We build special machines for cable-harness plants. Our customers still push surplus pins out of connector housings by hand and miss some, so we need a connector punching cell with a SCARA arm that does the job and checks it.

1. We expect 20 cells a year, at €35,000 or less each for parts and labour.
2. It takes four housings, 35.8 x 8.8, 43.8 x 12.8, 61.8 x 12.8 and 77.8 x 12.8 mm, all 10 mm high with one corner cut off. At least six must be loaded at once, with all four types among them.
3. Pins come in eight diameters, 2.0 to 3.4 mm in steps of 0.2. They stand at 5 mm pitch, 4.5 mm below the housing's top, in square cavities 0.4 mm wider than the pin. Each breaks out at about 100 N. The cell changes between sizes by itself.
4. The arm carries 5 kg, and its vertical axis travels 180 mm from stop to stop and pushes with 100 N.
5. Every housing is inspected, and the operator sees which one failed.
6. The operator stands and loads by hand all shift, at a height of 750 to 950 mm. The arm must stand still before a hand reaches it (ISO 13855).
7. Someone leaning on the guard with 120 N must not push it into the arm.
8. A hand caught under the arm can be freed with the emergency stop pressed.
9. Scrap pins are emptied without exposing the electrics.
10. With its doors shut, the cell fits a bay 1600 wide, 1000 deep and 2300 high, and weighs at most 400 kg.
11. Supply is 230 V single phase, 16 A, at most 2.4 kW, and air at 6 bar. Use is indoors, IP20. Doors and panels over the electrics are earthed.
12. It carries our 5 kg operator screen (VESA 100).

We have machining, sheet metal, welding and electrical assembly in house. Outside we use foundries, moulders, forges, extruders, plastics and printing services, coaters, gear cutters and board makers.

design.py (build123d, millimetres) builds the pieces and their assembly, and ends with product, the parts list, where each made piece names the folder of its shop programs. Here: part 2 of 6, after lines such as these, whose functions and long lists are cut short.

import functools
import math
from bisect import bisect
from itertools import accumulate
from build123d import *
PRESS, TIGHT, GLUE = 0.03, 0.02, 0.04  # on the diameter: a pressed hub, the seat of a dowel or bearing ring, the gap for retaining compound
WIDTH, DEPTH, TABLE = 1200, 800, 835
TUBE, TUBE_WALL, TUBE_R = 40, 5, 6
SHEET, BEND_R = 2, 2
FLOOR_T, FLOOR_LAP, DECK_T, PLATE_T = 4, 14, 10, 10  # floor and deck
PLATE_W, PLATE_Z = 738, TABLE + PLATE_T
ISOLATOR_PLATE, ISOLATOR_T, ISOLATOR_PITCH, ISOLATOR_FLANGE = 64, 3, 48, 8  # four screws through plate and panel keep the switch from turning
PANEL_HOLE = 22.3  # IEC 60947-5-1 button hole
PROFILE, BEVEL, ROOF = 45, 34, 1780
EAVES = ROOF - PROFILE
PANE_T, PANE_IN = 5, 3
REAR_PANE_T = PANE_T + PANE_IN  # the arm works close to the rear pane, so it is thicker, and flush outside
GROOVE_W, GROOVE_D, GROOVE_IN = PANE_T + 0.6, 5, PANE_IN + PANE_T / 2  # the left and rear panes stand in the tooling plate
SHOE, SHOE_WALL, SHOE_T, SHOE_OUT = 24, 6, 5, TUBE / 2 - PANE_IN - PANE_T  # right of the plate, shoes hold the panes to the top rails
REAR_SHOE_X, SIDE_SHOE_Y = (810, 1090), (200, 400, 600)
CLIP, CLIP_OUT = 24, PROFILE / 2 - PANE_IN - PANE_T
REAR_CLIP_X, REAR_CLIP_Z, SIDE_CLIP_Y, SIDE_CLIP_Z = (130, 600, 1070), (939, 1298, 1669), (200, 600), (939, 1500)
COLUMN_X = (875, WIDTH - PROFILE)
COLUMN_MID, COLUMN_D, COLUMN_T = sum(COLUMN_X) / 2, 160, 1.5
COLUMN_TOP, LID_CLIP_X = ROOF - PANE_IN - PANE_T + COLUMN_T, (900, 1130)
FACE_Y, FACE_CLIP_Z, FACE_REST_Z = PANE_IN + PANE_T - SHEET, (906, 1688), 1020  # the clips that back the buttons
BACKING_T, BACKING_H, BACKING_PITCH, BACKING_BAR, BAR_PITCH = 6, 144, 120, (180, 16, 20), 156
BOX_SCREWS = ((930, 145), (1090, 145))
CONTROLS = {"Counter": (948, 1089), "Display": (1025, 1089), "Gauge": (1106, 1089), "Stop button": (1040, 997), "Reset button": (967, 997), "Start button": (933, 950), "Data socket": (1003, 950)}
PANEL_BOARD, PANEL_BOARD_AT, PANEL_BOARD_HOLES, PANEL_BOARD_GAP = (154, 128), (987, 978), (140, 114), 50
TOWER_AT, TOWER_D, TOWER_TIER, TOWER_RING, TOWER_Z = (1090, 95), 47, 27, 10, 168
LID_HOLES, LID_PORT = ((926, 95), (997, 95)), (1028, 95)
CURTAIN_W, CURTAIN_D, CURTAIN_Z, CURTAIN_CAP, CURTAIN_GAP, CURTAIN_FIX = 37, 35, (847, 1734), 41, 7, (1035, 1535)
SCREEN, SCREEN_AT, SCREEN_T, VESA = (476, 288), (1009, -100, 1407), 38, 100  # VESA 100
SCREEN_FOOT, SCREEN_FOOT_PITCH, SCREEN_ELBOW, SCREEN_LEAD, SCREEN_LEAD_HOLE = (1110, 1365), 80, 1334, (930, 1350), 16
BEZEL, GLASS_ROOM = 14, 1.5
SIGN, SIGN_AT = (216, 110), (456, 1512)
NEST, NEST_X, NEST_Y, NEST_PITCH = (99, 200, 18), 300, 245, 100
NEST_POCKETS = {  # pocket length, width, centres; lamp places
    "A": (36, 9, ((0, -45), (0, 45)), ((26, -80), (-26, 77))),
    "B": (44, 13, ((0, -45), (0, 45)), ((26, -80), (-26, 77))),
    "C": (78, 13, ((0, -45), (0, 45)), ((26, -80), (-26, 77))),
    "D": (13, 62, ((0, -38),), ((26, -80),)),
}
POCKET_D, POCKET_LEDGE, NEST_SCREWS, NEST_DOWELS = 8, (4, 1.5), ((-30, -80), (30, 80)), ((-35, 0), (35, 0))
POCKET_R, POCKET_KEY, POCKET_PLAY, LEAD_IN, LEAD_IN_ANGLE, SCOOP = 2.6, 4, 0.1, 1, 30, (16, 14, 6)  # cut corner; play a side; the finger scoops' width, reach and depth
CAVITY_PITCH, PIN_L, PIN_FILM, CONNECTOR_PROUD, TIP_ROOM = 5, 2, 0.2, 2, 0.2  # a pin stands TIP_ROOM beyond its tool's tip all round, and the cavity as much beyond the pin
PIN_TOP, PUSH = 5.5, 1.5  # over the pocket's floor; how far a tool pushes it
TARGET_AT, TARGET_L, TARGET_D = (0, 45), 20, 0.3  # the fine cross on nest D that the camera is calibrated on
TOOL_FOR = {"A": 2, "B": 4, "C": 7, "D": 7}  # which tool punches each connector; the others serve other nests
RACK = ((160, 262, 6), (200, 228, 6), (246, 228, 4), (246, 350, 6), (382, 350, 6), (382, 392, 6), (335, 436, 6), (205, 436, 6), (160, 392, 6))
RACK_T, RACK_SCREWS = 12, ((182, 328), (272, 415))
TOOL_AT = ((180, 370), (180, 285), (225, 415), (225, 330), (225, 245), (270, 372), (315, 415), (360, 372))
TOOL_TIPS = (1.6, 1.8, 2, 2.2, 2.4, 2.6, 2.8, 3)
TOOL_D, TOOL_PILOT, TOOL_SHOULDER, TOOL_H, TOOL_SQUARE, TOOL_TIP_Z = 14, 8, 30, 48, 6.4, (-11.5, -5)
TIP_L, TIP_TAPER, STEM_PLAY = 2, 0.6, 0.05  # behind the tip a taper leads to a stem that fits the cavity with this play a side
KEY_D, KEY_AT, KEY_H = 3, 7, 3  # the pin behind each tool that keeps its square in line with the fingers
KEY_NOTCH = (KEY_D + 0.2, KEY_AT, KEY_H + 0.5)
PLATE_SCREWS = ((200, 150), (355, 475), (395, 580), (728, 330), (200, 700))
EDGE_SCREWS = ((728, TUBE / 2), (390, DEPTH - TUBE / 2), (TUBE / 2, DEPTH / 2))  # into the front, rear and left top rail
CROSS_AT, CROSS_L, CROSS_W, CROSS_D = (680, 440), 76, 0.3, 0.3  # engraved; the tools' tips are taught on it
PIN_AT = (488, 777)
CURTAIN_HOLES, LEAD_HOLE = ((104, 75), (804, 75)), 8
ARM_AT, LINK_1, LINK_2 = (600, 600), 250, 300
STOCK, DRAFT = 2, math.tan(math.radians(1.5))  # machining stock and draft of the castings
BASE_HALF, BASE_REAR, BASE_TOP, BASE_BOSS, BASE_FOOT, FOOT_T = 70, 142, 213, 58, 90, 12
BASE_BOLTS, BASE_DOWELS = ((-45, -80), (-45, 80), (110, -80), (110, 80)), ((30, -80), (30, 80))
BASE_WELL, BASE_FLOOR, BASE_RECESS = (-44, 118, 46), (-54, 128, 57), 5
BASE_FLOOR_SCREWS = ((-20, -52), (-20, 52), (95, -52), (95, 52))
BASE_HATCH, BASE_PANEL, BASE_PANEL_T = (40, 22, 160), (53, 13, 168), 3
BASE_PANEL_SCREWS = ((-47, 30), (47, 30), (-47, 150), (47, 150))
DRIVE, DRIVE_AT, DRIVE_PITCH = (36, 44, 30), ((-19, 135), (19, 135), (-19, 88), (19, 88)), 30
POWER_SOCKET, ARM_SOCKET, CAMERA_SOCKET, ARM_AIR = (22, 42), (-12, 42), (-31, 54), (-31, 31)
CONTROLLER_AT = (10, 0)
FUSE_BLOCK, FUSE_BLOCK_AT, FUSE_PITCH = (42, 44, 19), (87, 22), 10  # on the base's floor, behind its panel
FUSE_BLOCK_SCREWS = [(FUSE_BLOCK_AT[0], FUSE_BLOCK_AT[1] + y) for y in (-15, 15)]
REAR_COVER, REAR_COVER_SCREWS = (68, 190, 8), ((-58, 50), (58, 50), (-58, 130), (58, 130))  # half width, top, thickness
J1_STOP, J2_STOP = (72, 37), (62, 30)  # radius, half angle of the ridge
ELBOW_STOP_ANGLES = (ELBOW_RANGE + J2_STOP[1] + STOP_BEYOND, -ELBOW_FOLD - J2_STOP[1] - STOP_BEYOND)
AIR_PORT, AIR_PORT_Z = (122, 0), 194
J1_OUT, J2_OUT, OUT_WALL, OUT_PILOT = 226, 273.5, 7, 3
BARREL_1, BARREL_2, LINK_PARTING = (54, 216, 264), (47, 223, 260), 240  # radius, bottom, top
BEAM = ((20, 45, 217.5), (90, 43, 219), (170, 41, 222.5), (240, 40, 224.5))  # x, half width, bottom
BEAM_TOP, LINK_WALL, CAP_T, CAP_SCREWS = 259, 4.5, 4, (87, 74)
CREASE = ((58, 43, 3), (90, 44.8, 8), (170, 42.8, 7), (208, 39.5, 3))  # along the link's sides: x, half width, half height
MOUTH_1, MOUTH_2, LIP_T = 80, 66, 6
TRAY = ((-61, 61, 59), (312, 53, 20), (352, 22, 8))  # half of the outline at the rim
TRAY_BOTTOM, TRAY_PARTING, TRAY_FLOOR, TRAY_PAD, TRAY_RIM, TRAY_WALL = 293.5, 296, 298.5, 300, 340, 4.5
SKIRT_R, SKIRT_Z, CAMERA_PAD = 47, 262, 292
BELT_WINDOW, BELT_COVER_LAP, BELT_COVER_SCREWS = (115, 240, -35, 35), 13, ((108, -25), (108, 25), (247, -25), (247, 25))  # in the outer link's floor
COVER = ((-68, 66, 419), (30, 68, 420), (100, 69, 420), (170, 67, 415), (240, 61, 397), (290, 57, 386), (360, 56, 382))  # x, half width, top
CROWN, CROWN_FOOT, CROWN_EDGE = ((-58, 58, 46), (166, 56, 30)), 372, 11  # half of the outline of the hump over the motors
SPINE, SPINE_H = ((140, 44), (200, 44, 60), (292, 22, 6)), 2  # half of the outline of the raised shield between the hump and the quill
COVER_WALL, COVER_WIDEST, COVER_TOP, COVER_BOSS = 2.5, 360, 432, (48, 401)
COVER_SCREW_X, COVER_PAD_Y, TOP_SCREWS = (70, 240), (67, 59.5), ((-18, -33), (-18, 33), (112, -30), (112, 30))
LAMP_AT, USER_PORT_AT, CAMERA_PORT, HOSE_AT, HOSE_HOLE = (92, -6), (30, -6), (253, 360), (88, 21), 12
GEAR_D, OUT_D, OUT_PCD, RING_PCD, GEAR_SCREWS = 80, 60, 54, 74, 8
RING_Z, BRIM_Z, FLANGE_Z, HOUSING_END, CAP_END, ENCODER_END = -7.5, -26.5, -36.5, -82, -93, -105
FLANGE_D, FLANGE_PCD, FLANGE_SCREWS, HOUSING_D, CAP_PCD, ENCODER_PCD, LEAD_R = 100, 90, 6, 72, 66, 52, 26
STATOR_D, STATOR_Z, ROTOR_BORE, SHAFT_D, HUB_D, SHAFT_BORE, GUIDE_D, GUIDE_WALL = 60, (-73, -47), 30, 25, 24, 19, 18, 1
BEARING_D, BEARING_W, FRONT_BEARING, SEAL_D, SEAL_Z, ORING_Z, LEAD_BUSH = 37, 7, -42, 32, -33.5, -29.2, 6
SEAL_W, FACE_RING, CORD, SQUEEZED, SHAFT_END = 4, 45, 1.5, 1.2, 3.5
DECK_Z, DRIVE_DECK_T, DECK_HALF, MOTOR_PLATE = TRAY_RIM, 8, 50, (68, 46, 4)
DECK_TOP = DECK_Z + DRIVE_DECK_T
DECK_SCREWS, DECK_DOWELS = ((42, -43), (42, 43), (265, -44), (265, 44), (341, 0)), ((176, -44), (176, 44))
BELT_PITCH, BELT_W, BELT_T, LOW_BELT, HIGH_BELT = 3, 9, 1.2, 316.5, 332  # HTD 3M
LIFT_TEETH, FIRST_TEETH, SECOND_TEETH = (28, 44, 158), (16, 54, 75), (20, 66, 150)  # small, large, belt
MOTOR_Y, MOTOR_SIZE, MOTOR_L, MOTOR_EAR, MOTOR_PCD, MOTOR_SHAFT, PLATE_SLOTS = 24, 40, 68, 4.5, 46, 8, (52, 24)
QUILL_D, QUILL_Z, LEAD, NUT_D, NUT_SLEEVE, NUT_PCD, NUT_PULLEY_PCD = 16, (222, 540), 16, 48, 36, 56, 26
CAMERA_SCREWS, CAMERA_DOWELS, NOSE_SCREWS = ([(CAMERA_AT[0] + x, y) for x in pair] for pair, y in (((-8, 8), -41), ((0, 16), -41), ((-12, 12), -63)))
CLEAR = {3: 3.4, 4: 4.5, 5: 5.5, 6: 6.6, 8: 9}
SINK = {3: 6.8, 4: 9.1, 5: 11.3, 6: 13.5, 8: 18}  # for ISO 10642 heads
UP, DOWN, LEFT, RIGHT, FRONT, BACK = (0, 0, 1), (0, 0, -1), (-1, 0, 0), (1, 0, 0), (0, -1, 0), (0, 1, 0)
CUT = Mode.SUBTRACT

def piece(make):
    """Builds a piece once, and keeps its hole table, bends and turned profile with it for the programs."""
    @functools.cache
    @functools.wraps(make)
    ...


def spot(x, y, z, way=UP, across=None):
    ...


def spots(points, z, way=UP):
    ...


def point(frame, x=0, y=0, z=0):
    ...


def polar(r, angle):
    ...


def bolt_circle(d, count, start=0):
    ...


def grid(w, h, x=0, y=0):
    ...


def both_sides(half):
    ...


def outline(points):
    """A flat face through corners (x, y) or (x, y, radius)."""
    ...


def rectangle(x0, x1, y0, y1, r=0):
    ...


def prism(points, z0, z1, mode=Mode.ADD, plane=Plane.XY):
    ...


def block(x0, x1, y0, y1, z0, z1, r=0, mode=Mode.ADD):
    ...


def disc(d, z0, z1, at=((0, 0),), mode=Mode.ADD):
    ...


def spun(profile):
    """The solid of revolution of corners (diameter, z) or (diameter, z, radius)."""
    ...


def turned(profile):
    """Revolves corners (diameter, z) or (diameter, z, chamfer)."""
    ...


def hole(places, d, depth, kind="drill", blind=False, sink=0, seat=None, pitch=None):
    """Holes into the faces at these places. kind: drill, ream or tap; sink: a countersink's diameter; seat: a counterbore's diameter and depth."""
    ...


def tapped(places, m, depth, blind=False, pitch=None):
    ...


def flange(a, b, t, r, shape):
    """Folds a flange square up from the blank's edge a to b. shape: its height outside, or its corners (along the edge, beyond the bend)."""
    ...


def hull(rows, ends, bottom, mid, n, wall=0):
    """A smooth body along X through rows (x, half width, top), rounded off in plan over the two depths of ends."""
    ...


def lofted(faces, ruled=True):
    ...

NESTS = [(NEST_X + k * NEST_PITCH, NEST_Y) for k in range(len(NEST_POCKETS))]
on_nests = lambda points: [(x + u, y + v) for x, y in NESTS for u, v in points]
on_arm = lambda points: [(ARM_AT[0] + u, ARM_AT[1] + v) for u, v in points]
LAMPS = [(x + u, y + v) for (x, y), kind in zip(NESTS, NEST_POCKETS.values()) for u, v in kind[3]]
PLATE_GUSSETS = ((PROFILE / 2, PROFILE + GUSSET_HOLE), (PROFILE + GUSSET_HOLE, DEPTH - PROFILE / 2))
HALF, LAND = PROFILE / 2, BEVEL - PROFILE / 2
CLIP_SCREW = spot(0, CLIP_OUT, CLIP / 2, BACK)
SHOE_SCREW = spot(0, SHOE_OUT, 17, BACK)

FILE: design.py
@piece
def make_pane_shoe():
    """Stands on a top rail, its upright against the pane."""
    back, inner = SHOE_OUT - SHOE, SHOE_OUT - SHOE_WALL
    with BuildPart() as part:
        prism([(back, 0), (SHOE_OUT, 0), (SHOE_OUT, SHOE), (inner, SHOE, 2), (inner, SHOE_T), (back, SHOE_T, 2)], -SHOE / 2, SHOE / 2, plane=Plane.YZ)
        hole([spot(0, 0, SHOE_T)], CLEAR[6], SHOE_T)
        tapped([SHOE_SCREW], 5, SHOE_WALL)
    return part.part


def clips(points, face, outside):
    """Clips on a profile's face, their panel toward outside."""
    return [spot(*p, face, Vector(outside).cross(Vector(face))) for p in points]


def face_clips(heights):
    return clips([(COLUMN_X[0], HALF, z) for z in heights], RIGHT, FRONT) + clips([(COLUMN_X[1], HALF, z) for z in heights], LEFT, FRONT)


def side_clips(x, outside):
    return (clips([(x, y, EAVES) for y in SIDE_CLIP_Y], DOWN, outside) + clips([(x, PROFILE, z) for z in SIDE_CLIP_Z], BACK, outside)
            + clips([(x, DEPTH - PROFILE, z) for z in SIDE_CLIP_Z], FRONT, outside))


LEFT_CLIPS, RIGHT_CLIPS = side_clips(HALF, LEFT), side_clips(WIDTH - HALF, RIGHT)
REAR_CLIPS = (clips([(x, DEPTH - HALF, EAVES) for x in REAR_CLIP_X], DOWN, BACK) + clips([(PROFILE, DEPTH - HALF, z) for z in REAR_CLIP_Z], RIGHT, BACK)
              + clips([(WIDTH - PROFILE, DEPTH - HALF, z) for z in REAR_CLIP_Z], LEFT, BACK))
ROOF_CLIPS = (clips([(PROFILE, y, ROOF - HALF) for y in SIDE_CLIP_Y], RIGHT, UP) + clips([(WIDTH - PROFILE, y, ROOF - HALF) for y in SIDE_CLIP_Y], LEFT, UP)
              + clips([(WIDTH / 2, PROFILE, ROOF - HALF)], BACK, UP) + clips([(WIDTH / 2, DEPTH - PROFILE, ROOF - HALF)], FRONT, UP))
FACE_CLIPS, FACE_RESTS = face_clips(FACE_CLIP_Z), face_clips([FACE_REST_Z])
LID_CLIPS = clips([(x, PROFILE, ROOF - HALF) for x in LID_CLIP_X], BACK, UP)
REAR_SHOES, RIGHT_SHOES = clips([(x, DEPTH - TUBE / 2, TABLE) for x in REAR_SHOE_X], UP, BACK), clips([(WIDTH - TUBE / 2, y, TABLE) for y in SIDE_SHOE_Y], UP, RIGHT)
PANE_FOOT = PLATE_Z - GROOVE_D + 1


def pane_screws(held_by, shoes=()):
    return [c * CLIP_SCREW for c in held_by] + [s * SHOE_SCREW for s in shoes]


def pane(corners, held_by, axes, t=PANE_T, shoes=()):
    prism(corners, 0, t)
    hole(spots([[point(p)[k] for k in axes] for p in pane_screws(held_by, shoes)], t), 6, t)


@piece
def make_side_pane():
    with BuildPart() as part:
        pane(rectangle(PROFILE + 1, DEPTH - PROFILE - 1, PANE_FOOT, EAVES - 1, 2), LEFT_CLIPS, (1, 2))
    return part.part


@piece
def make_right_pane():
    with BuildPart() as part:
        pane(rectangle(PROFILE + 1, DEPTH - PROFILE - 1, TABLE + 1, EAVES - 1, 2), RIGHT_CLIPS, (1, 2), shoes=RIGHT_SHOES)
    return part.part


@piece
def make_rear_pane():
    """z = 0 is its outer face. Its lower edge is rebated to the plate's groove, and steps down to the rail where the plate ends."""
    x0, x1, step, low, top = PROFILE + 1, WIDTH - PROFILE - 1, PLATE_W + 3, TABLE + 1, EAVES - 1
    with BuildPart() as part:
        pane([(x0, PANE_FOOT, 2), (step, PANE_FOOT, 3), (step, low, 1.5), (x1, low, 2), (x1, top, 2), (x0, top, 2)], REAR_CLIPS, (0, 2), REAR_PANE_T, REAR_SHOES)
        block(x0, x1, low, PLATE_Z + 1, 0, REAR_PANE_T - PANE_T, mode=CUT)
    return part.part


@piece
def make_roof_pane():
    near, x1, y1 = PROFILE + 1, WIDTH - PROFILE - 1, DEPTH - PROFILE - 1
    with BuildPart() as part:
        pane([(near, near, 2), (COLUMN_X[0], near, 2), (COLUMN_X[0], COLUMN_D + 2, 4), (x1, COLUMN_D + 2, 2), (x1, y1, 2), (near, y1, 2)], ROOF_CLIPS, (0, 1))
    return part.part


SCREEN_BOLTS = [(SCREEN_FOOT[0], SCREEN_FOOT[1] + k * SCREEN_FOOT_PITCH / 2) for k in (-1, 1)]
BACKING_SCREWS = grid(COLUMN_X[1] - COLUMN_X[0] - BACKING_BAR[2], BACKING_PITCH, COLUMN_MID, SCREEN_FOOT[1])
BAR_OFF = HALF - FACE_Y - SHEET - BACKING_T - BACKING_BAR[1] / 2  # from a backing bar's middle to the post's slot


@piece
def make_column_face():
    x0, x1, z0, cut = COLUMN_X[0] + 1, COLUMN_X[1] - 1, TABLE + 1, PROFILE + 2
    with BuildPart() as part:
        pane([(x0 + cut, z0), (x1 - cut, z0), (x1, z0 + cut), (x1, EAVES - 1), (x0, EAVES - 1), (x0, z0 + cut)], FACE_CLIPS, (0, 2), SHEET)
        hole(spots(CONTROLS.values(), SHEET), PANEL_HOLE, SHEET)
        hole(spots(grid(*PANEL_BOARD_HOLES, *PANEL_BOARD_AT), SHEET), CLEAR[3], SHEET)
        hole(spots(SCREEN_BOLTS, SHEET), CLEAR[6], SHEET)
        hole(spots(BACKING_SCREWS, SHEET), CLEAR[6], SHEET)
        hole(spots([SCREEN_LEAD], SHEET), SCREEN_LEAD_HOLE, SHEET)
    return part.part


@piece
def make_screen_backing():
    """Behind the column's face: it takes the screen arm's moment out to a bar on each post."""
    with BuildPart() as part:
        block(COLUMN_X[0] + 0.5, COLUMN_X[1] - 0.5, SCREEN_FOOT[1] - BACKING_H / 2, SCREEN_FOOT[1] + BACKING_H / 2, 0, BACKING_T, 4)
        hole(spots(SCREEN_BOLTS + BACKING_SCREWS, BACKING_T), CLEAR[6], BACKING_T)
        hole(spots([SCREEN_LEAD], BACKING_T), SCREEN_LEAD_HOLE, BACKING_T)
    return part.part


@piece
def make_backing_bar():
    """Its underside lies on the post, its front under the backing."""
    length, w, h = BACKING_BAR
    with BuildPart() as part:
        Box(length, w, h)
        hole([spot(k * BAR_PITCH / 2, BAR_OFF, h / 2) for k in (-1, 1)], CLEAR[5], h)
        tapped([spot(k * BACKING_PITCH / 2, -w / 2, 0, FRONT) for k in (-1, 1)], 6, w)
    return part.part


@piece
def make_column_box():
    """Its back wall lies in XY, y up from the table."""
    t, bend = COLUMN_T, COLUMN_T + BEND_R
    half, top, deep = (COLUMN_X[1] - COLUMN_X[0]) / 2 - 2 - bend, COLUMN_TOP - TABLE, COLUMN_D - PROFILE - 1
    corners = [(-half, bend), (half, bend), (half, top - bend), (-half, top - bend)]
    with BuildPart() as part:
        prism(corners, 0, t)
        disc(4, 0, t, corners, CUT)  # corner reliefs
        for a, b, h in zip(corners, [*corners[1:], corners[0]], (26, deep, deep, deep)):
            step = (Vector(*b) - Vector(*a)).normalized() * 2
            flange(tuple(Vector(*a) + step)[:2], tuple(Vector(*b) - step)[:2], t, BEND_R, h)
        hole([spot(x - COLUMN_MID, 0, COLUMN_D - y, FRONT) for x, y in BOX_SCREWS], CLEAR[5], t)
        hole([spot(x - COLUMN_MID, top, COLUMN_D - y, BACK) for x, y in (*LID_HOLES, TOWER_AT)], PANEL_HOLE, t)
        hole([spot(LID_PORT[0] - COLUMN_MID, top, COLUMN_D - LID_PORT[1], BACK)], 8.3, t)
        hole([spot(x - COLUMN_MID, top, COLUMN_D - PROFILE - CLIP / 2, BACK) for x in LID_CLIP_X], 6, t)
    return part.part


@piece
def make_panel_board():
    return make_board.__wrapped__(*PANEL_BOARD, PANEL_BOARD_HOLES)


def barrel(length=36):
    turned([(0, 0), (22, 0), (22, -12), (19, -12), (19, -length), (0, -length)])


@piece
def make_button(d, h):
    """The body of a 22 mm panel device with a round bezel."""
    with BuildPart() as part:
        barrel()
        add(spun([(0, 0), (d, 0), (d, h, min(h / 2, 1.5)), (0, h)]))
    return part.part


@piece
def make_button_cap(d, z0, z1):
    with BuildPart() as part:
        add(spun([(0, z0), (d, z0), (d, z1, min(3, (z1 - z0) / 2)), (0, z1)]))
    return part.part


@piece
def make_stop_knob():
    with BuildPart() as part:
        add(spun([(0, 3), (28, 3), (28, 14), (22, 14), (22, 20), (38, 22, 1), (38, 34, 6), (0, 36)]))
    return part.part


@piece
def make_isolator_plate():
    half = ISOLATOR_PLATE / 2
    with BuildPart() as part:
        block(-half, half, -half, half, 0, ISOLATOR_T, 5)
        disc(22, -6, 0)
        disc(10, -6, ISOLATOR_T, mode=CUT)
        hole(spots(grid(ISOLATOR_PITCH, ISOLATOR_PITCH), ISOLATOR_T), CLEAR[4], ISOLATOR_T)
    return part.part


@piece
def make_isolator_knob():
    """Its square shaft turns the switch."""
    with BuildPart() as part:
        add(spun([(0, -7), (14, -7), (14, -6), (10, -6), (10, ISOLATOR_T), (52, ISOLATOR_T), (50, 16, 3), (0, 16)]))
        block(-6, 6, -25, 25, 15, 33, 5)
        block(-3, 3, -3, 3, -26, -7)
    return part.part


@piece
def make_isolator_switch():
    half = ISOLATOR_PITCH / 2 + 6
    with BuildPart() as part:
        block(-half, half, -half, half, 0, ISOLATOR_FLANGE, 5)
        block(-20, 20, -20, 20, 0, 55, 4)
        disc(PANEL_HOLE, 0, 6, mode=CUT)
        block(-3.05, 3.05, -3.05, 3.05, 0, 26, mode=CUT)
        tapped(spots(grid(ISOLATOR_PITCH, ISOLATOR_PITCH), 0, DOWN), 4, ISOLATOR_FLANGE)
    return part.part


@piece
def make_meter(w, h):
    with BuildPart() as part:
        barrel()
        block(-w / 2, w / 2, -h / 2, h / 2, 0, 6, 2)
        block(4 - w / 2, w / 2 - 4, 5 - h / 2, h / 2 - 5, 5, 6, 1, CUT)
    return part.part


@piece
def make_user_port():
    with BuildPart() as part:
        disc(16, -10, 0)
        block(-11, 11, -20, 20, 0, 8, 4)
        block(-6, 6, -13, 13, 4, 8, 3, CUT)
    return part.part


@piece
def make_dome_lamp(thread, d, h, under):
    with BuildPart() as part:
        add(spun([(0, -under), (thread, -under), (thread, 0), (d, 0), (d, h, h - 1), (0, h)]))
    return part.part


@piece
def make_air_fitting(bore, d, h):
    with BuildPart() as part:
        turned([(bore, -7), (8, -7), (8, 0), (d, 0), (d, h - 4, 1), (d - 5, h - 4), (d - 5, h), (bore, h)])
    return part.part


@piece
def make_tower_stem():
    with BuildPart() as part:
        turned([(12, -12), (22, -12), (22, 0), (50, 0), (48, 26), (20, 44), (18, 50), (18, 122), (26, 128), (40, 146), (TOWER_D, TOWER_Z - 8), (TOWER_D, TOWER_Z), (0, TOWER_Z), (0, 140), (12, 140)])
    return part.part


@piece
def make_tower_tier(h):
    with BuildPart() as part:
        turned([(0, 0), (TOWER_D, 0, 0.5), (TOWER_D, h, 0.5), (0, h)])
    return part.part


CURTAIN_L = CURTAIN_Z[1] - CURTAIN_Z[0] - 2 * CURTAIN_CAP


@piece
def make_curtain_bar():
    with BuildPart() as part:
        block(-CURTAIN_W / 2, CURTAIN_W / 2, 0, CURTAIN_D, 0, CURTAIN_L, 3)
        tapped([spot(0, CURTAIN_D, z - CURTAIN_Z[0] - CURTAIN_CAP, BACK) for z in CURTAIN_FIX], 5, 10)
    return part.part


@piece
def make_curtain_cap():
    with BuildPart() as part:
        block(-CURTAIN_W / 2, CURTAIN_W / 2, -1, CURTAIN_D + 1, 0, CURTAIN_CAP, 4)
        hole([spot(0, -1, CURTAIN_CAP / 2, FRONT)], 8, 2)
    return part.part


@piece
def make_curtain_window():
    """The beams run on through both caps, so that no hand passes under or over them."""
    with BuildPart() as part:
        block(0, 1, 6, CURTAIN_D - 6, 1, CURTAIN_Z[1] - CURTAIN_Z[0] - 1)
    return part.part


@piece
def make_curtain_bracket():
    """z = 0 lies on the post, y runs back from the slot."""
    back, out = CURTAIN_D - HALF, CURTAIN_GAP + CURTAIN_W / 2
    with BuildPart() as part:
        prism([(-12, 0), (back + 3, 0), (back + 3, out + 10), (back, out + 10), (back, 2.5), (-12, 2.5)], -22, 22, plane=Plane.YZ)
        hole([spot(0, 0, 2.5)], CLEAR[5], 2.5)
        hole([spot(0, back + 3, out, BACK)], CLEAR[5], 3)
    return part.part


def within_bezel(inset):
    x, y = (side / 2 - BEZEL - inset for side in SCREEN)
    return rectangle(-x, x, -y, y)


@piece
def make_screen():
    w, h = SCREEN
    with BuildPart() as part:
        block(-w / 2, w / 2, -h / 2, h / 2, -16, 0, 4)
        add(lofted([Plane.XY.offset(z) * outline(rectangle(s - w / 2, w / 2 - s, s - h / 2, h / 2 - s, 12)) for z, s in ((-16, 12), (-SCREEN_T, 60))]))
        prism(within_bezel(-GLASS_ROOM), -4, 0, CUT)
        tapped(spots(grid(VESA, VESA), -SCREEN_T, DOWN), 4, 10)
    return part.part


@piece
def make_screen_glass():
    with BuildPart() as part:
        prism(within_bezel(0), -3, -1)
    return part.part


@piece
def make_screen_gasket():
    with BuildPart() as part:
        prism(within_bezel(-GLASS_ROOM), -4, -1)
        prism(within_bezel(0.25), -2.8, -1, CUT)  # drawn free: the glass squeezes it by a sixth
        prism(within_bezel(6), -4, -1, CUT)
    return part.part


@piece
def make_screen_arm():
    """Folded and locked, in the product's axes about the middle of its foot; its joints are left stiff"""
    head = (SCREEN_AT[0] - SCREEN_FOOT[0], SCREEN_AT[1] + SCREEN_T - FACE_Y, SCREEN_AT[2] - SCREEN_FOOT[1])
    reach = SCREEN_ELBOW - SCREEN_FOOT[0]
    with BuildPart() as part:
        prism(rectangle(-20, 20, -55, 55, 6), 0, 12, plane=Plane.XZ)
        prism([(-14, -30, 8), (reach, -28, 4), (reach, -14, 4), (-14, 10, 8)], 11, 30, plane=Plane.XZ)
        prism([(head[0] - 16, 18, 8), (120, 0), (reach, -14, 4), (reach, -2, 4), (150, 34), (head[0] - 16, 66, 8)], 33, -head[1] - 2, plane=Plane.XZ)
        with Locations((reach - 2, -38)):
            add(spun([(0, -29), (34, -29, 2), (34, -3, 2), (22, -3), (22, 3, 1), (0, 3)]))
        prism(rectangle(head[0] - 58, head[0] + 58, head[2] - 58, head[2] + 58, 8), -head[1] - 3, -head[1], plane=Plane.XZ)
        hole([spot(x, head[1] + 3, z, BACK) for x, z in grid(VESA, VESA, head[0], head[2])], CLEAR[4], 3)
        tapped([spot(0, 0, k * SCREEN_FOOT_PITCH / 2, BACK) for k in (-1, 1)], 6, 12)
    return part.part


@piece
def make_sign():
    with BuildPart() as part:
        block(-SIGN[0] / 2, SIGN[0] / 2, -SIGN[1] / 2, SIGN[1] / 2, 0, 1, 3)
    return part.part


# ======== Tooling
def pocket_size(kind):
    return sorted(NEST_POCKETS[kind][:2], reverse=True)


def pocket_places(kind):
    """Each pocket's frame in its nest, x along the connector."""
    w, d, places = NEST_POCKETS[kind][:3]
    return [Pos(*at) * Rot(0, 0, 90 * (d > w)) for at in places]


def pocket_plan(kind, more=0):
    """One corner is cut off, so that a connector goes in one way only."""
    x, y = (side / 2 + more for side in pocket_size(kind))
    key, r = POCKET_KEY + more * (2 - math.sqrt(2)), POCKET_R + more
    return [(-x, -y, r), (x, -y, r), (x, y - key, r), (x - key, y, r), (-x, y, r)]


GROOVES = [(GROOVE_IN - GROOVE_W / 2, GROOVE_IN + GROOVE_W / 2, PROFILE, DEPTH - PROFILE), (PROFILE, PLATE_W + 1, DEPTH - GROOVE_IN - GROOVE_W / 2, DEPTH - GROOVE_IN + GROOVE_W / 2)]


@piece
def make_tooling_plate():
    notch = PROFILE + 1
    with BuildPart() as part:
        with BuildSketch():
            add(outline([(notch, 0, 2), (PLATE_W, 0, 2), (PLATE_W, DEPTH, 2), (notch, DEPTH, 2), (notch, DEPTH - notch), (0, DEPTH - notch, 2), (0, notch, 2), (notch, notch)]))
            for (x, y), (w, d, places, _) in zip(NESTS, NEST_POCKETS.values()):  # scrap slots
                with Locations(*((x + u, y + v) for u, v in places)):
                    RectangleRounded(w + 2, d + 2, 4, mode=CUT)
        extrude(amount=PLATE_T)
        hole(spots([*LAMPS, CURTAIN_HOLES[0]], PLATE_T), 10, PLATE_T)
        hole(spots(on_arm(BASE_BOLTS), PLATE_T), CLEAR[8], PLATE_T)
        hole(spots(PLATE_SCREWS + EDGE_SCREWS, PLATE_T), CLEAR[6], PLATE_T, sink=SINK[6])
        with BuildSketch(Plane.XY.offset(PLATE_T)):
            with Locations(CROSS_AT):
                Rectangle(CROSS_L, CROSS_W)
                Rectangle(CROSS_W, CROSS_L)
        extrude(amount=-CROSS_D, mode=CUT)
        for groove in GROOVES:
            block(*groove, PLATE_T - GROOVE_D, PLATE_T, mode=CUT)
        hole(spots(on_arm(BASE_DOWELS) + on_nests(NEST_DOWELS), PLATE_T), 6 - TIGHT, PLATE_T, "ream")
        tapped(spots([*on_nests(NEST_SCREWS), *RACK_SCREWS, PIN_AT], PLATE_T), 6, PLATE_T)
        tapped(spots(PLATE_GUSSETS, PLATE_T), 5, PLATE_T)
    return part.part


@piece
def make_nest(kind):
    w, d, h = NEST
    x, y = (side / 2 - ledge for side, ledge in zip(pocket_size(kind), POCKET_LEDGE))
    with BuildPart() as part:
        block(-w / 2, w / 2, -d / 2, d / 2, 0, h, 2)
        for place in pocket_places(kind):
            prism(pocket_plan(kind), h - POCKET_D, h, CUT, Plane(place))
            add(lofted([place * Pos(0, 0, z) * outline(pocket_plan(kind, more)) for z, more in ((h - LEAD_IN / math.tan(math.radians(LEAD_IN_ANGLE)), 0), (h, LEAD_IN))]), mode=CUT)
            prism(rectangle(-x, x, -y, y, POCKET_R), 0, h, CUT, Plane(place))  # the scrap slot
        with BuildSketch(Plane.XY.offset(h)):
            with Locations(*pocket_places(kind)):
                SlotOverall(pocket_size(kind)[1] + 2 * SCOOP[1], SCOOP[0], rotation=90)
        extrude(amount=-SCOOP[2], mode=CUT)
        if kind == "D":  # the camera's target: two vee lines, level with the connectors within the lens's depth of field
            with Locations(*(Pos(*TARGET_AT, h) * Rot(0, 0, turn) for turn in (0, 90))):
                add(lofted([Plane.XY.offset(s - TARGET_D) * outline(rectangle(-TARGET_L / 2 - s, TARGET_L / 2 + s, -s, s)) for s in (0.02, TARGET_D)]), mode=CUT)
        hole(spots(NEST_SCREWS, h), CLEAR[6], h, seat=(11, 7))
        hole(spots(NEST_DOWELS, h), 6 + TIGHT, h, "ream")
        tapped(spots(NEST_POCKETS[kind][3], h), 12, h, pitch=1)
    return part.part


@piece
def make_connector(kind):
    """Each cavity is shut by a pin on a film, which breaks at about 100 N; the pin drops through the nest, and the thinner tip comes back free."""
    pin, cavity = (TOOL_TIPS[TOOL_FOR[kind]] + k * TIP_ROOM for k in (2, 4))
    each_side = int((pocket_size(kind)[0] / 2 - POCKET_PLAY) // CAVITY_PITCH) - 1
    cavities = [(k * CAVITY_PITCH, 0) for k in range(-each_side, each_side + 1)]
    with BuildPart() as part:
        prism(pocket_plan(kind, -POCKET_PLAY), 0, POCKET_D + CONNECTOR_PROUD)
        for z, depth in ((0, PIN_TOP - PIN_FILM), (PIN_TOP, POCKET_D + CONNECTOR_PROUD - PIN_TOP)):
            with BuildSketch(Plane.XY.offset(z)):
                with Locations(*cavities):
                    Rectangle(cavity, cavity)
            extrude(amount=depth, mode=CUT)
        disc(pin, PIN_TOP - PIN_L, PIN_TOP, cavities)
    return part.part


KEYS = [(x, y + KEY_AT) for x, y in TOOL_AT]


@piece
def make_tool_rack():
    with BuildPart() as part:
        prism(RACK, 0, RACK_T)
        hole(spots(TOOL_AT, RACK_T), TOOL_PILOT + 0.1, RACK_T, sink=TOOL_PILOT + 1)
        hole(spots(KEYS, RACK_T), KEY_D - TIGHT, 10 - KEY_H, "ream", True)
        hole(spots(RACK_SCREWS, RACK_T), CLEAR[6], RACK_T, seat=(11, 6.5))
    return part.part


def punch_nose(tip):
    """The ground end of a tool, as corners (diameter, z). Its stem is 1.9 deep in the cavity before the tip meets the pin."""
    end, stem = TOOL_TIP_Z[0], tip + 4 * TIP_ROOM - 2 * STEM_PLAY
    return [(tip, end), (tip, end + TIP_L), (stem, end + TIP_L + TIP_TAPER), (stem, TOOL_TIP_Z[1])]


@piece
def make_punch(tip, stock=0):
    """z = 0 stands on the rack; stock: what is left on the nose for grinding."""
    neck, end = 9.4, TOOL_TIP_Z[0] - stock / 2
    with BuildPart() as part:
        turned([(0, end), (tip + stock, end), *((d + stock, z) for d, z in punch_nose(tip)[1:]), (TOOL_PILOT, -4), (TOOL_PILOT, 0, 0.6), (TOOL_D, 0, 0.5), (TOOL_D, 18), (12, TOOL_SHOULDER), (neck, TOOL_SHOULDER), (neck, TOOL_H - 6), (5, TOOL_H), (0, TOOL_H)])
        with BuildSketch(Plane.XY.offset(TOOL_SHOULDER)):
            Circle(TOOL_D)
            Rectangle(TOOL_SQUARE, TOOL_SQUARE, rotation=45, mode=CUT)
        extrude(amount=TOOL_H, mode=CUT)
        fillet(part.edges().filter_by(GeomType.LINE).filter_by_position(Axis.Z, TOOL_SHOULDER, TOOL_SHOULDER), 0.5)
        with BuildSketch():  # the notch for the rack's key pin
            SlotCenterPoint((0, KEY_AT + KEY_D / 2), (0, KEY_AT), KEY_NOTCH[0])
        extrude(amount=KEY_NOTCH[2], mode=CUT)
    return part.part


@piece
def make_reference_pin():
    with BuildPart() as part:
        turned([(0, -8), (6, -8), (6, 0), (15, 0), (15, 12), (8, 21), (0, 21)])
    return part.part


# ======== Fasteners
HEADS = {"ISO4762": {3: (5.5, 3, 2.5), 4: (7, 4, 3), 5: (8.5, 5, 4), 6: (10, 6, 5), 8: (13, 8, 6)},  # diameter, height, key
         "ISO7380": {3: (5.7, 1.65, 2), 4: (7.6, 2.2, 2.5), 5: (9.5, 2.75, 3), 6: (10.5, 3.3, 4)},
         "ISO10642": {3: (6.72, 1.86, 2), 4: (8.96, 2.48, 2.5), 5: (11.2, 3.1, 3), 6: (13.44, 3.72, 4), 8: (17.92, 4.96, 5)},
         "ISO4026": {3: (3, 0, 1.5), 4: (4, 0, 2)}}


@piece
def make_screw(standard, m, length):
    d, h, key = HEADS[standard][m]
    head = {"ISO4762": [(m, 0), (d, 0), (d, 0.9 * h), (0.9 * d, h)], "ISO7380": [(m, 0), (d, 0), (d, 0.15 * h), (0.9 * d, 0.4 * h), (0.5 * d, h)], "ISO10642": [(m, -h), (d, 0)], "ISO4026": [(m, 0)]}[standard]
    top = head[-1][1]
    with BuildPart() as part:
        add(spun([(0, -length), (0.78 * m, -length), (m, 0.12 * m - length), *head, (0, top)]))
        with BuildSketch(Plane.XY.offset(top)):
            RegularPolygon(key / 2, 6, major_radius=False)
        extrude(amount=-0.55 * (h or m), mode=CUT)
    return part.part


@piece
def make_dowel(d, length):
    with BuildPart() as part:
        turned([(0, 0), (d, 0, d / 10), (d, length, d / 10), (0, length)])
    return part.part


# ======== Arm: castings and covers
def pitch_d(teeth):
    return teeth * BELT_PITCH / math.pi


def pulley_d(teeth):
    return pitch_d(teeth) - 0.76  # HTD 3M pitch line


def centres(small, large, belt):
    free = belt * BELT_PITCH - (small + large) * BELT_PITCH / 2
    return (free + math.sqrt(free ** 2 - 2 * (pitch_d(large) - pitch_d(small)) ** 2)) / 4


QUILL_AT = (LINK_2, 0)
LIFT_MOTOR = (LINK_2 - math.sqrt(centres(*LIFT_TEETH) ** 2 - MOTOR_Y ** 2), MOTOR_Y)
IDLER = (LINK_2 - math.sqrt(centres(*SECOND_TEETH) ** 2 - MOTOR_Y ** 2), -MOTOR_Y)
ROLL_MOTOR = (IDLER[0] - centres(*FIRST_TEETH), -MOTOR_Y)
BELT_ROOMS = ((57, IDLER, HIGH_BELT - 9), (69, QUILL_AT, LOW_BELT - 9))  # diameter, place and floor of what is milled free round the large roll pulleys
ELBOW_STOPS = [(LINK_1 + x, y) for x, y in (polar(J2_STOP[0], angle) for angle in ELBOW_STOP_ANGLES)]


def across_base(side, rows, edge):
    """A body through side outlines at rows (y, belly, set in), rounded over to a flat cheek; both halves draw from y = 0."""
    y, belly, inset = rows[-1]
    turns = [math.radians(a) for a in range(0, 81, 16)]
    over = [(y + edge * math.sin(a) / math.sin(turns[-1]), belly, inset + edge * (1 - math.cos(a) + 0.04 * a)) for a in turns]
    with BuildPart() as body:
        for run, ruled in ((rows, True), (over, False)):
            add(lofted([Plane.XZ.offset(y) * outline(side(y, belly, s)) for y, belly, s in run], ruled))
        mirror(about=Plane.XZ)
    return body.part


def drawn_from_middle(side, half):
    """A pad between -half and half in y, whose outline side(set in) has draft toward both ends."""
    return lofted([Plane.XZ.offset(y) * outline(side(abs(y) * DRAFT)) for y in (-half, 0, half)])

def sector(r0, r1, half, z0, z1, lean=0):
    """A ridge between two radii, to both sides of +x; it is wider by lean at z1."""
    def plan(z, more):
        a = [Vector(*polar(r1 + more, k * half), z) + Vector(0, k * more) for k in (-1, 0, 1)]
        b = [Vector(*polar(r0, k * half), z) + Vector(0, k * more) for k in (1, -1)]
        return Face(Wire([Edge.make_three_point_arc(*a), Edge.make_line(a[2], b[0]), Edge.make_line(*b), Edge.make_line(b[1], a[0])]))
    return lofted([plan(z0, 0), plan(z1, lean)])


@functools.cache
def base_form():
    """The base as it is cast, outside."""
    rear, under = BASE_REAR + 2 * STOCK, -2 * STOCK
    side = lambda y, belly, s: [(-64 + s, under + y * DRAFT), (rear - s, under + y * DRAFT), (rear - s, 194 - s, 30 - s), (55, 205 - s, 90), (-63 + s, 205 - s, 24 - s), (belly + s, 140, 80)]
    with BuildPart() as form:
        add(across_base(side, ((0, -81, 0), (36, -78, 1), (52, -67, 1.5)), BASE_HALF - 52))
        add(drawn_from_middle(lambda s: [(-67 + s, under - 0.5 + s), (BASE_REAR - 6 - s, under - 0.5 + s), (BASE_REAR - 6 - s, FOOT_T + 2 - s, 4), (-67 + s, FOOT_T + 2 - s, 4)], BASE_FOOT))
        keel = lambda s: [(-69 + s, 8 + s), (-58, 8 + s), (-66, 178 - s), (-74 + s, 178 - s), (-86 + s, 139, 60)]
        add(lofted([Plane.XZ.offset(y) * outline(keel(s)) for y, s in ((-17, 3.5), (-11, 0.4), (0, 0), (11, 0.4), (17, 3.5))]))
        for way in (-1, 1):  # the crease on each cheek
            add(lofted([Plane.XZ.offset(way * y) * outline(p) for y, p in ((BASE_HALF - 0.5, ((-10, 114), (124, 40), (124, 144))), (BASE_HALF + 2, ((55, 120), (119, 95), (119, 135))))]))
        disc(2 * BASE_BOSS, 184, BASE_TOP + 2 * STOCK)
        add(sector(BASE_BOSS - 4, J1_STOP[0] + 9, J1_STOP[1], 195, BASE_TOP + 2 * STOCK))
        for way in (-1, 1):  # draft on the stock of the top
            split(bisect_by=Plane((0, 0, BASE_TOP + 2 * STOCK - 0.1), z_dir=(0, -way * DRAFT, -1)))
    return form.part


@functools.cache
def base_room():
    side = lambda y, belly, s: [(-58 + s, FOOT_T + s, 14 - s), (134 - s, FOOT_T + s, 14 - s), (134 - s, 187 - s, 22 - s), (80, 194 - s, 12), (60, 181 - s, 12), (-62 + s, 181 - s, 16 - s), (belly + s, 139, 60)]
    return across_base(side, ((0, -74, 0), (34, -71, 1), (53, -61.5, 1.5)), BASE_HALF - 5 - 53)


@piece
def make_arm_base():
    seat = J1_OUT + FLANGE_Z
    with BuildPart() as part:
        add(base_form())
        add(base_room(), mode=CUT)
        block(-100, BASE_REAR, -100, 100, 0, BASE_TOP, mode=Mode.INTERSECT)
        disc(FLANGE_D + 2, seat, BASE_TOP, mode=CUT)
        add(spun([(0, 172), (HOUSING_D, 172), (HOUSING_D, seat - 0.5), (HOUSING_D + 1, seat), (0, seat)]), mode=CUT)
        block(*BASE_WELL[:2], -BASE_WELL[2], BASE_WELL[2], 0, FOOT_T + 6, 9, CUT)
        block(*BASE_FLOOR[:2], -BASE_FLOOR[2], BASE_FLOOR[2], 0, BASE_RECESS, 9, CUT)
        prism(rectangle(-BASE_HATCH[0], BASE_HATCH[0], *BASE_HATCH[1:], 9), BASE_REAR - 14, BASE_REAR, CUT, Plane.YZ)
        tapped(spots(bolt_circle(FLANGE_PCD, FLANGE_SCREWS), seat), 4, 11)
        tapped(spots(BASE_BOLTS, 0, DOWN), 8, FOOT_T + 1)
        hole(spots(BASE_DOWELS, 0, DOWN), 6 + TIGHT, FOOT_T + 1, "ream")
        tapped(spots(BASE_FLOOR_SCREWS, BASE_RECESS, DOWN), 4, 10)
        tapped([spot(BASE_REAR, y, z, RIGHT) for y, z in BASE_PANEL_SCREWS], 4, 11)
        tapped([spot(BASE_REAR, y, z, RIGHT) for y, z in REAR_COVER_SCREWS], 4, 13)
        disc(20, AIR_PORT_Z, 204, [AIR_PORT], CUT)
        tapped(spots([AIR_PORT], AIR_PORT_Z), 8, 12)
    return part.part


@functools.cache
def link_form():
    """The inner link as it is cast, outside."""
    def barrel(r, z0, z1):
        return [(0, z0), (2 * (r - DRAFT * (LINK_PARTING - z0)), z0, 3), (2 * r, LINK_PARTING), (2 * (r - DRAFT * (z1 - LINK_PARTING)), z1, 1.5)]
    beam = lambda half, z0: [(half, LINK_PARTING), (half - 0.5, BEAM_TOP - 9, 4), (half - 8, BEAM_TOP, 5), (8 - half, BEAM_TOP, 5), (0.5 - half, BEAM_TOP - 9, 4), (-half, LINK_PARTING), (0.6 - half, z0, 7), (half - 0.6, z0, 7)]
    with BuildPart() as form:
        add(spun([*barrel(BARREL_1[0], BARREL_1[1], BARREL_1[2] + STOCK), (0, BARREL_1[2] + STOCK)]))
        add(lofted([Plane.YZ.offset(x) * outline(beam(half, z0)) for x, half, z0 in BEAM], False))
        top = J2_OUT + OUT_PILOT + STOCK
        with Locations((LINK_1, 0)):
            add(spun([*barrel(BARREL_2[0], BARREL_2[1] - STOCK, BARREL_2[2]), (74, BARREL_2[2], 1.5), (73, top), (0, top)]))
        for at, z0, z1 in (((J1_STOP[0], 0), BARREL_1[1] - STOCK, 226), *((at, BARREL_2[2] + STOCK, 252) for at in ELBOW_STOPS)):
            add(lofted([Plane((*at, z)) * Face(Wire.make_circle(r)) for z, r in ((z0, 7), (z1, 8))]))
        add(lofted([Plane.YZ.offset(x) * outline([(way * y, LINK_PARTING + way * z) for way in (1, -1) for y, z in ((half - 3.5, -high), (half, 0), (half - 3.5, high))]) for x, half, high in CREASE]))
    return form.part


@functools.cache
def link_room():
    """The cored hollow of the inner link, with stock on the two screw seats."""
    low, high, w = J1_OUT + OUT_WALL + STOCK, J2_OUT - OUT_WALL - STOCK, LINK_WALL
    beam = lambda half, z0: [(half - w, LINK_PARTING), (half - w - 0.5, BEAM_TOP - w, 8), (w + 0.5 - half, BEAM_TOP - w, 8), (w - half, LINK_PARTING), (w + 0.5 - half, z0 + w, 4), (half - w - 0.5, z0 + w, 4)]
    rows = ((28, 40, low - w + 1), (50, 42, 228), (95, 42, 220.5), (170, 41, 222.5), (232, 38, 225.5))
    with BuildPart() as room:
        add(spun([(0, low), (95, low, 3), (94, BARREL_1[2] - LIP_T, 3), (MOUTH_1 - 2 * STOCK, BARREL_1[2] - LIP_T), (MOUTH_1 - 2 * STOCK - 2, 290), (0, 290)]))
        add(lofted([Plane.YZ.offset(x) * outline(beam(half, z0)) for x, half, z0 in rows]))
        with Locations((LINK_1, 0)):
            add(spun([(0, 197), (MOUTH_2 - 2 * STOCK - 2, 197), (MOUTH_2 - 2 * STOCK, 229.5), (83, 229.5, 3), (82, BEAM_TOP - w + 0.5, 3), (59, BEAM_TOP - w + 0.5), (58, high), (0, high)]))
    return room.part


@piece
def make_inner_link():
    elbow = [(LINK_1, 0)]
    ring = lambda d, count, start=0: [(LINK_1 + x, y) for x, y in bolt_circle(d, count, start)]
    with BuildPart() as part:
        add(link_form())
        add(link_room(), mode=CUT)
        disc(120, BARREL_1[2], 280, mode=CUT)
        disc(MOUTH_1, J1_OUT + OUT_WALL, 280, mode=CUT)
        disc(GEAR_D + 4, 200, J1_OUT - OUT_PILOT, mode=CUT)
        add(spun([(0, J1_OUT), (OUT_D, J1_OUT), (OUT_D, J1_OUT - OUT_PILOT + 0.5), (OUT_D + 1, J1_OUT - OUT_PILOT), (0, J1_OUT - OUT_PILOT)]), mode=CUT)
        disc(100, J2_OUT + OUT_PILOT, 290, elbow, CUT)
        with Locations(*elbow):
            add(spun([(0, J2_OUT), (OUT_D, J2_OUT), (OUT_D, J2_OUT + OUT_PILOT - 0.5), (OUT_D + 1, J2_OUT + OUT_PILOT), (0, J2_OUT + OUT_PILOT)]), mode=CUT)
        disc(100, 200, BARREL_2[1], elbow, CUT)
        disc(MOUTH_2, 200, 235, elbow, CUT)
        disc(62, 235, J2_OUT - OUT_WALL, elbow, CUT)
        disc(20, 200, BARREL_1[1], [(J1_STOP[0], 0)], CUT)
        disc(20, BARREL_2[2], 280, ELBOW_STOPS, CUT)
        with Locations(spot(0, 0, J1_OUT), spot(LINK_1, 0, J2_OUT, DOWN)):  # seats for the lip seal and the O-ring that shut each reducer's output side
            add(spun([(0, 0), (SEAL_D + 1, 0), (SEAL_D, 0.5), (SEAL_D, SEAL_W), (0, SEAL_W)]), mode=CUT)
            add(spun([(FACE_RING + CORD + k * 2, z) for k, z in ((-1, 0), (1, 0), (1, SQUEEZED), (-1, SQUEEZED))]), mode=CUT)
        hole(spots([(0, 0)], J1_OUT + OUT_WALL) + spots(elbow, J2_OUT), GUIDE_D + 0.1, OUT_WALL, "bore")
        hole(spots(bolt_circle(OUT_PCD, GEAR_SCREWS), J1_OUT + OUT_WALL) + spots(ring(OUT_PCD, GEAR_SCREWS), J2_OUT), CLEAR[3], OUT_WALL + 0.2)
        tapped(spots(bolt_circle(CAP_SCREWS[0], 3, 60), BARREL_1[2]), 3, LIP_T)
        tapped(spots(ring(CAP_SCREWS[1], 3), BARREL_2[1], DOWN), 3, 8)
        tapped([spot(J1_STOP[0], 0, BARREL_1[1], DOWN), *spots(ELBOW_STOPS, BARREL_2[2])], 6, 15)
    return part.part


def tray_plan(inset):
    corners = both_sides(TRAY[::-1])
    normals = [Vector(a[1] - b[1], b[0] - a[0]).normalized() for a, b in zip([corners[-1], *corners], [*corners, corners[0]])]
    return [(*tuple(Vector(x, y) + (m + n) * (inset / (1 + m.dot(n))))[:2], r - inset) for (x, y, r), m, n in zip(corners, normals, normals[1:])]


@functools.cache
def tray_form():
    """The outer link as it is cast."""
    top, level = TRAY_RIM + STOCK, lambda z, inset: Plane.XY.offset(z) * outline(tray_plan(inset))
    lean = DRAFT * (top - TRAY_PARTING)
    with BuildPart() as form:
        add(lofted([level(TRAY_BOTTOM, 0.5 - lean), level(TRAY_PARTING, -lean), level(top, 0)]))
        add(lofted([level(TRAY_FLOOR, TRAY_WALL + lean + 2), level(TRAY_FLOOR + 2.5, TRAY_WALL + lean - 0.2), level(top + 1, TRAY_WALL - 0.3)]), mode=CUT)
        for d, at in ((FLANGE_D + 18, (0, 0)), (70, QUILL_AT)):
            with Locations(at):
                add(spun([(0, TRAY_PARTING), (d, TRAY_PARTING), (d - 2, TRAY_PAD + STOCK), (0, TRAY_PAD + STOCK)]))
        for x, y in (*DECK_SCREWS, *DECK_DOWELS):  # bosses, each tied to its wall
            wall = Edge.make_line(TRAY[0][:2], TRAY[1][:2]).distance_to((x, abs(y), 0)) - 2 if y else TRAY[2][0] - x - 2
            add(lofted([Plane((x, y, z), x_dir=(0, y, 0) if y else RIGHT) * outline([(-r, -r, r - 0.5), (wall, -r), (wall, r), (-r, r, r - 0.5)]) for z, r in ((TRAY_PARTING, 7.2), (top, 6))]))
        add(spun([(GEAR_D - 2 * STOCK, SKIRT_Z - STOCK), (2 * SKIRT_R, SKIRT_Z - STOCK), (2 * SKIRT_R + 2, TRAY_BOTTOM - 3), (2 * SKIRT_R + 8, TRAY_BOTTOM + 0.5), (GEAR_D - 2 * STOCK - 2, TRAY_BOTTOM + 0.5)]))
        add(sector(SKIRT_R - 1, J2_STOP[0] + 4, J2_STOP[1], SKIRT_Z - STOCK, TRAY_BOTTOM + 0.5, 1))
        x, y = (sum(v) / 2 for v in zip(*CAMERA_SCREWS))
        add(lofted([Plane.XY.offset(z) * outline(rectangle(x - 20 - s, x + 20 + s, y - 9 - s, y + 8 + s, 3 + s)) for z, s in ((CAMERA_PAD - STOCK, 0), (TRAY_BOTTOM + 0.5, 1))]))
    return form.part


@piece
def make_outer_link():
    with BuildPart() as part:
        add(tray_form())
        block(-100, 400, -100, 100, SKIRT_Z, TRAY_RIM, mode=Mode.INTERSECT)
        block(240, 330, -70, -20, 280, CAMERA_PAD, mode=CUT)
        for d, seat, at in ((GEAR_D, FLANGE_D + 2, (0, 0)), (NUT_D, 66, QUILL_AT)):
            with Locations(at):
                add(spun([(0, 250), (d, 250), (d, TRAY_PAD - 0.5), (d + 1, TRAY_PAD), (seat, TRAY_PAD), (seat, TRAY_PAD + 4), (0, TRAY_PAD + 4)]), mode=CUT)
        for d, at, floor in BELT_ROOMS:
            disc(d, floor, TRAY_RIM, [at], CUT)
        tapped(spots(bolt_circle(FLANGE_PCD, FLANGE_SCREWS, 30), TRAY_PAD), 4, 7, True)
        tapped(spots([(LINK_2 + x, y) for x, y in bolt_circle(NUT_PCD, 4, 45)], TRAY_PAD), 4, TRAY_PAD - TRAY_BOTTOM)
        tapped(spots(DECK_SCREWS, TRAY_RIM), 5, 11, True)
        hole(spots(DECK_DOWELS, TRAY_RIM), 4 - TIGHT, 6, "ream", True)
        tapped(spots(CAMERA_SCREWS, CAMERA_PAD, DOWN), 4, 8, True)
        hole(spots(CAMERA_DOWELS, CAMERA_PAD, DOWN), 3 - TIGHT, TRAY_FLOOR - CAMERA_PAD, "ream")
        block(*BELT_WINDOW, TRAY_BOTTOM, TRAY_FLOOR, 11, CUT)
        tapped(spots(BELT_COVER_SCREWS, TRAY_BOTTOM, DOWN), 3, TRAY_FLOOR - TRAY_BOTTOM)
    return part.part


@piece
def make_belt_cover():
    x0, x1, y0, y1 = BELT_WINDOW
    with BuildPart() as part:
        block(x0 - BELT_COVER_LAP, x1 + BELT_COVER_LAP, y0 - 6, y1 + 6, 0, SHEET, 10)
        hole(spots(BELT_COVER_SCREWS, SHEET), CLEAR[3], SHEET)
    return part.part


@piece
def make_link_cover():
    body = lambda wall: hull(COVER, (68, 58), 270, COVER_WIDEST, (3.2, 3), wall)

    def shell(wall):
        (x0, y0, r0), (x1, y1, r1) = CROWN
        with BuildPart() as crown:
            prism(both_sides([(x1 - wall, y1 - wall, r1 - wall), (x0 + wall, y0 - wall, r0 - wall)]), CROWN_FOOT, COVER_TOP - wall)
            fillet(crown.edges().group_by(Axis.Z)[-1], CROWN_EDGE - wall)
        return body(wall), crown.part
    with BuildPart() as part:
        add(shell(0))
        add(body(-SPINE_H) & Solid.extrude(Plane.XY.offset(CROWN_FOOT) * outline(both_sides(SPINE[::-1])), (0, 0, COVER_TOP - CROWN_FOOT)))
        with Locations(QUILL_AT):
            add(spun([(0, 375), (COVER_BOSS[0] + 28, 375), (COVER_BOSS[0] + 28, 378), (COVER_BOSS[0] + 2, 388, 8), (COVER_BOSS[0], COVER_BOSS[1], 3), (0, COVER_BOSS[1])]))
        block(-100, 400, -100, 100, 260, TRAY_RIM, mode=CUT)
        room, under_crown = shell(COVER_WALL)
        add(room & Solid.make_box(500, 200, 100, Plane((-100, -100, TRAY_RIM + COVER_WALL))), mode=CUT)
        add(under_crown, mode=CUT)
        prism(tray_plan(2), TRAY_RIM, TRAY_RIM + COVER_WALL + 1, CUT)
        for x, skin in zip(COVER_SCREW_X, COVER_PAD_Y):
            for way in (-1, 1):
                block(x - 7, x + 7, way * DECK_HALF, way * skin, TRAY_RIM, DECK_TOP + 2)
                hole([spot(x, way * (DECK_HALF + 25), DECK_Z + DRIVE_DECK_T / 2, (0, way, 0))], CLEAR[3], 25, seat=(6.2, 20))
        disc(8, COVER_TOP - 7, COVER_TOP - 1, TOP_SCREWS)
        hole(spots(TOP_SCREWS, COVER_TOP), 4, 7)
        disc(33, 370, COVER_BOSS[1], [QUILL_AT], CUT)
        disc(24, COVER_TOP - 10, COVER_TOP, [LAMP_AT, USER_PORT_AT], CUT)
        disc(HOSE_HOLE + 6, COVER_TOP - 10, COVER_TOP, [HOSE_AT], CUT)
        x, z = CAMERA_PORT  # a slot for the camera's lead, so that the cover lifts off it
        prism([(x - 3, TRAY_RIM - 1), (x + 3, TRAY_RIM - 1), (x + 3, z + 3, 2.5), (x - 3, z + 3, 2.5)], DECK_HALF, DECK_HALF + 25, CUT, Plane.XZ)
    return part.part


@piece
def make_top_plate():
    with BuildPart() as part:
        prism(rectangle(-27, 121, -39, 39, 12), 0, SHEET)
        hole(spots(TOP_SCREWS, SHEET), CLEAR[3], SHEET)
        hole(spots([LAMP_AT, USER_PORT_AT], SHEET), 16.2, SHEET)
        hole(spots([HOSE_AT], SHEET), HOSE_HOLE, SHEET)
    return part.part


@piece
def make_shoulder_cap():
    d = 2 * BARREL_1[0] - 1
    with BuildPart() as part:
        turned([(0, -2), (MOUTH_1 - 0.2, -2, 0.5), (MOUTH_1 - 0.2, 0), (d, 0), (d, CAP_T, 1.5), (0, CAP_T)])
        hole(spots(bolt_circle(CAP_SCREWS[0], 3, 60), CAP_T), CLEAR[3], CAP_T, sink=SINK[3])
    return part.part


@piece
def make_elbow_cap():
    with BuildPart() as part:
        disc(CAP_SCREWS[1] + 14, 0, SHEET)
        hole(spots(bolt_circle(CAP_SCREWS[1], 3), SHEET), CLEAR[3], SHEET)
    return part.part


@piece
def make_base_floor():
    x0, x1, y = BASE_FLOOR
    with BuildPart() as part:
        prism(rectangle(x0 + 0.5, x1 - 0.5, 0.5 - y, y - 0.5, 9), 0, SHEET)
        hole(spots(BASE_FLOOR_SCREWS, SHEET), CLEAR[4], SHEET)
        hole(spots(grid(70, 64, *CONTROLLER_AT) + FUSE_BLOCK_SCREWS, SHEET), CLEAR[3], SHEET)
    return part.part


@piece
def make_base_panel():  # the drives' heat sink
    with BuildPart() as part:
        prism(rectangle(-BASE_PANEL[0], BASE_PANEL[0], *BASE_PANEL[1:], 6), 0, BASE_PANEL_T)
        hole(spots(BASE_PANEL_SCREWS, BASE_PANEL_T), CLEAR[4], BASE_PANEL_T)
        hole(spots([(y, z + k * DRIVE_PITCH / 2) for y, z in DRIVE_AT for k in (-1, 1)], BASE_PANEL_T), CLEAR[3], BASE_PANEL_T)
        hole(spots([POWER_SOCKET, ARM_SOCKET], BASE_PANEL_T), PANEL_HOLE, BASE_PANEL_T)
        hole(spots([CAMERA_SOCKET], BASE_PANEL_T), 12.3, BASE_PANEL_T)
        hole(spots([ARM_AIR], BASE_PANEL_T), 8.3, BASE_PANEL_T)
    return part.part


@piece
def make_rear_cover():
    """The band behind the base; it frames the panel, which comes out through it."""
    half, top, t = REAR_COVER
    with BuildPart() as part:
        prism([(-half, 2, 4), (half, 2, 4), (half, top, 20), (-half, top, 20)], 0, t)
        fillet(part.edges().group_by(Axis.Z)[-1], 3)
        prism(rectangle(-BASE_PANEL[0] - 0.5, BASE_PANEL[0] + 0.5, BASE_PANEL[1] - 0.5, BASE_PANEL[2] + 0.5, 6.5), 0, t, CUT)
        hole(spots(REAR_COVER_SCREWS, t), CLEAR[4], t)
    return part.part


FUSE_WAYS = [(k - 1.5) * FUSE_PITCH for k in range(4)]


@piece
def make_fuse_block():
    """The feed's two terminals lie at +x, a plug for each drive at -x, and the four blade fuses between them."""
    w, d, h = FUSE_BLOCK
    with BuildPart() as part:
        block(-w / 2, w / 2, -d / 2, d / 2, 0, h, 3)
        for y in FUSE_WAYS:
            block(-6, 5, y - 2, y + 2, h, h + 9, 0.5)
        tapped(spots([(x - FUSE_BLOCK_AT[0], y - FUSE_BLOCK_AT[1]) for x, y in FUSE_BLOCK_SCREWS], 0, DOWN), 3, 8)
    return part.part


@piece
def make_servo_drive():
    w, h, d = DRIVE
    with BuildPart() as part:
        block(-w / 2, w / 2, -h / 2, h / 2, 0, 8, 2)
        block(2 - w / 2, w / 2 - 2, 2 - h / 2, h / 2 - 2, 8, d - 8, 1)
        for y in (-12, 12):
            block(-12, 12, y - 4, y + 4, d - 8, d)
        tapped(spots([(0, -DRIVE_PITCH / 2), (0, DRIVE_PITCH / 2)], 0, DOWN), 3, 7)
    return part.part


@piece
def make_arm_controller():
    with BuildPart() as part:
        block(-42, 42, -39, 39, 0, 18, 3)
        for y in (-24, 0, 24):
            block(22, 38, y - 8, y + 8, 18, 28)
        tapped(spots(grid(70, 64), 0, DOWN), 3, 8)
    return part.part


# ======== Joint cartridge
@piece
def make_motor_housing():
    with BuildPart() as part:
        turned([(SEAL_D, ORING_Z, 0.5), (66, ORING_Z), (66, BRIM_Z, 0.4), (FLANGE_D, BRIM_Z, 0.5), (FLANGE_D, FLANGE_Z, 0.5), (HOUSING_D - 0.03, FLANGE_Z), (HOUSING_D - 0.03, HOUSING_END, 0.5),
                (STATOR_D + GLUE, HOUSING_END, 0.5), (STATOR_D + GLUE, STATOR_Z[1]), (56, STATOR_Z[1]), (56, FRONT_BEARING), (BEARING_D - TIGHT, FRONT_BEARING, 0.5), (BEARING_D - TIGHT, FRONT_BEARING + BEARING_W), (SEAL_D, FRONT_BEARING + BEARING_W)])
        hole(spots(bolt_circle(FLANGE_PCD, FLANGE_SCREWS), BRIM_Z), CLEAR[4], BRIM_Z - FLANGE_Z)
        tapped(spots(bolt_circle(RING_PCD, GEAR_SCREWS, 22.5), BRIM_Z), 3, 7, True)
        tapped(spots(bolt_circle(CAP_PCD, 4, 45), HOUSING_END, DOWN), 3, 11, True)
    return part.part
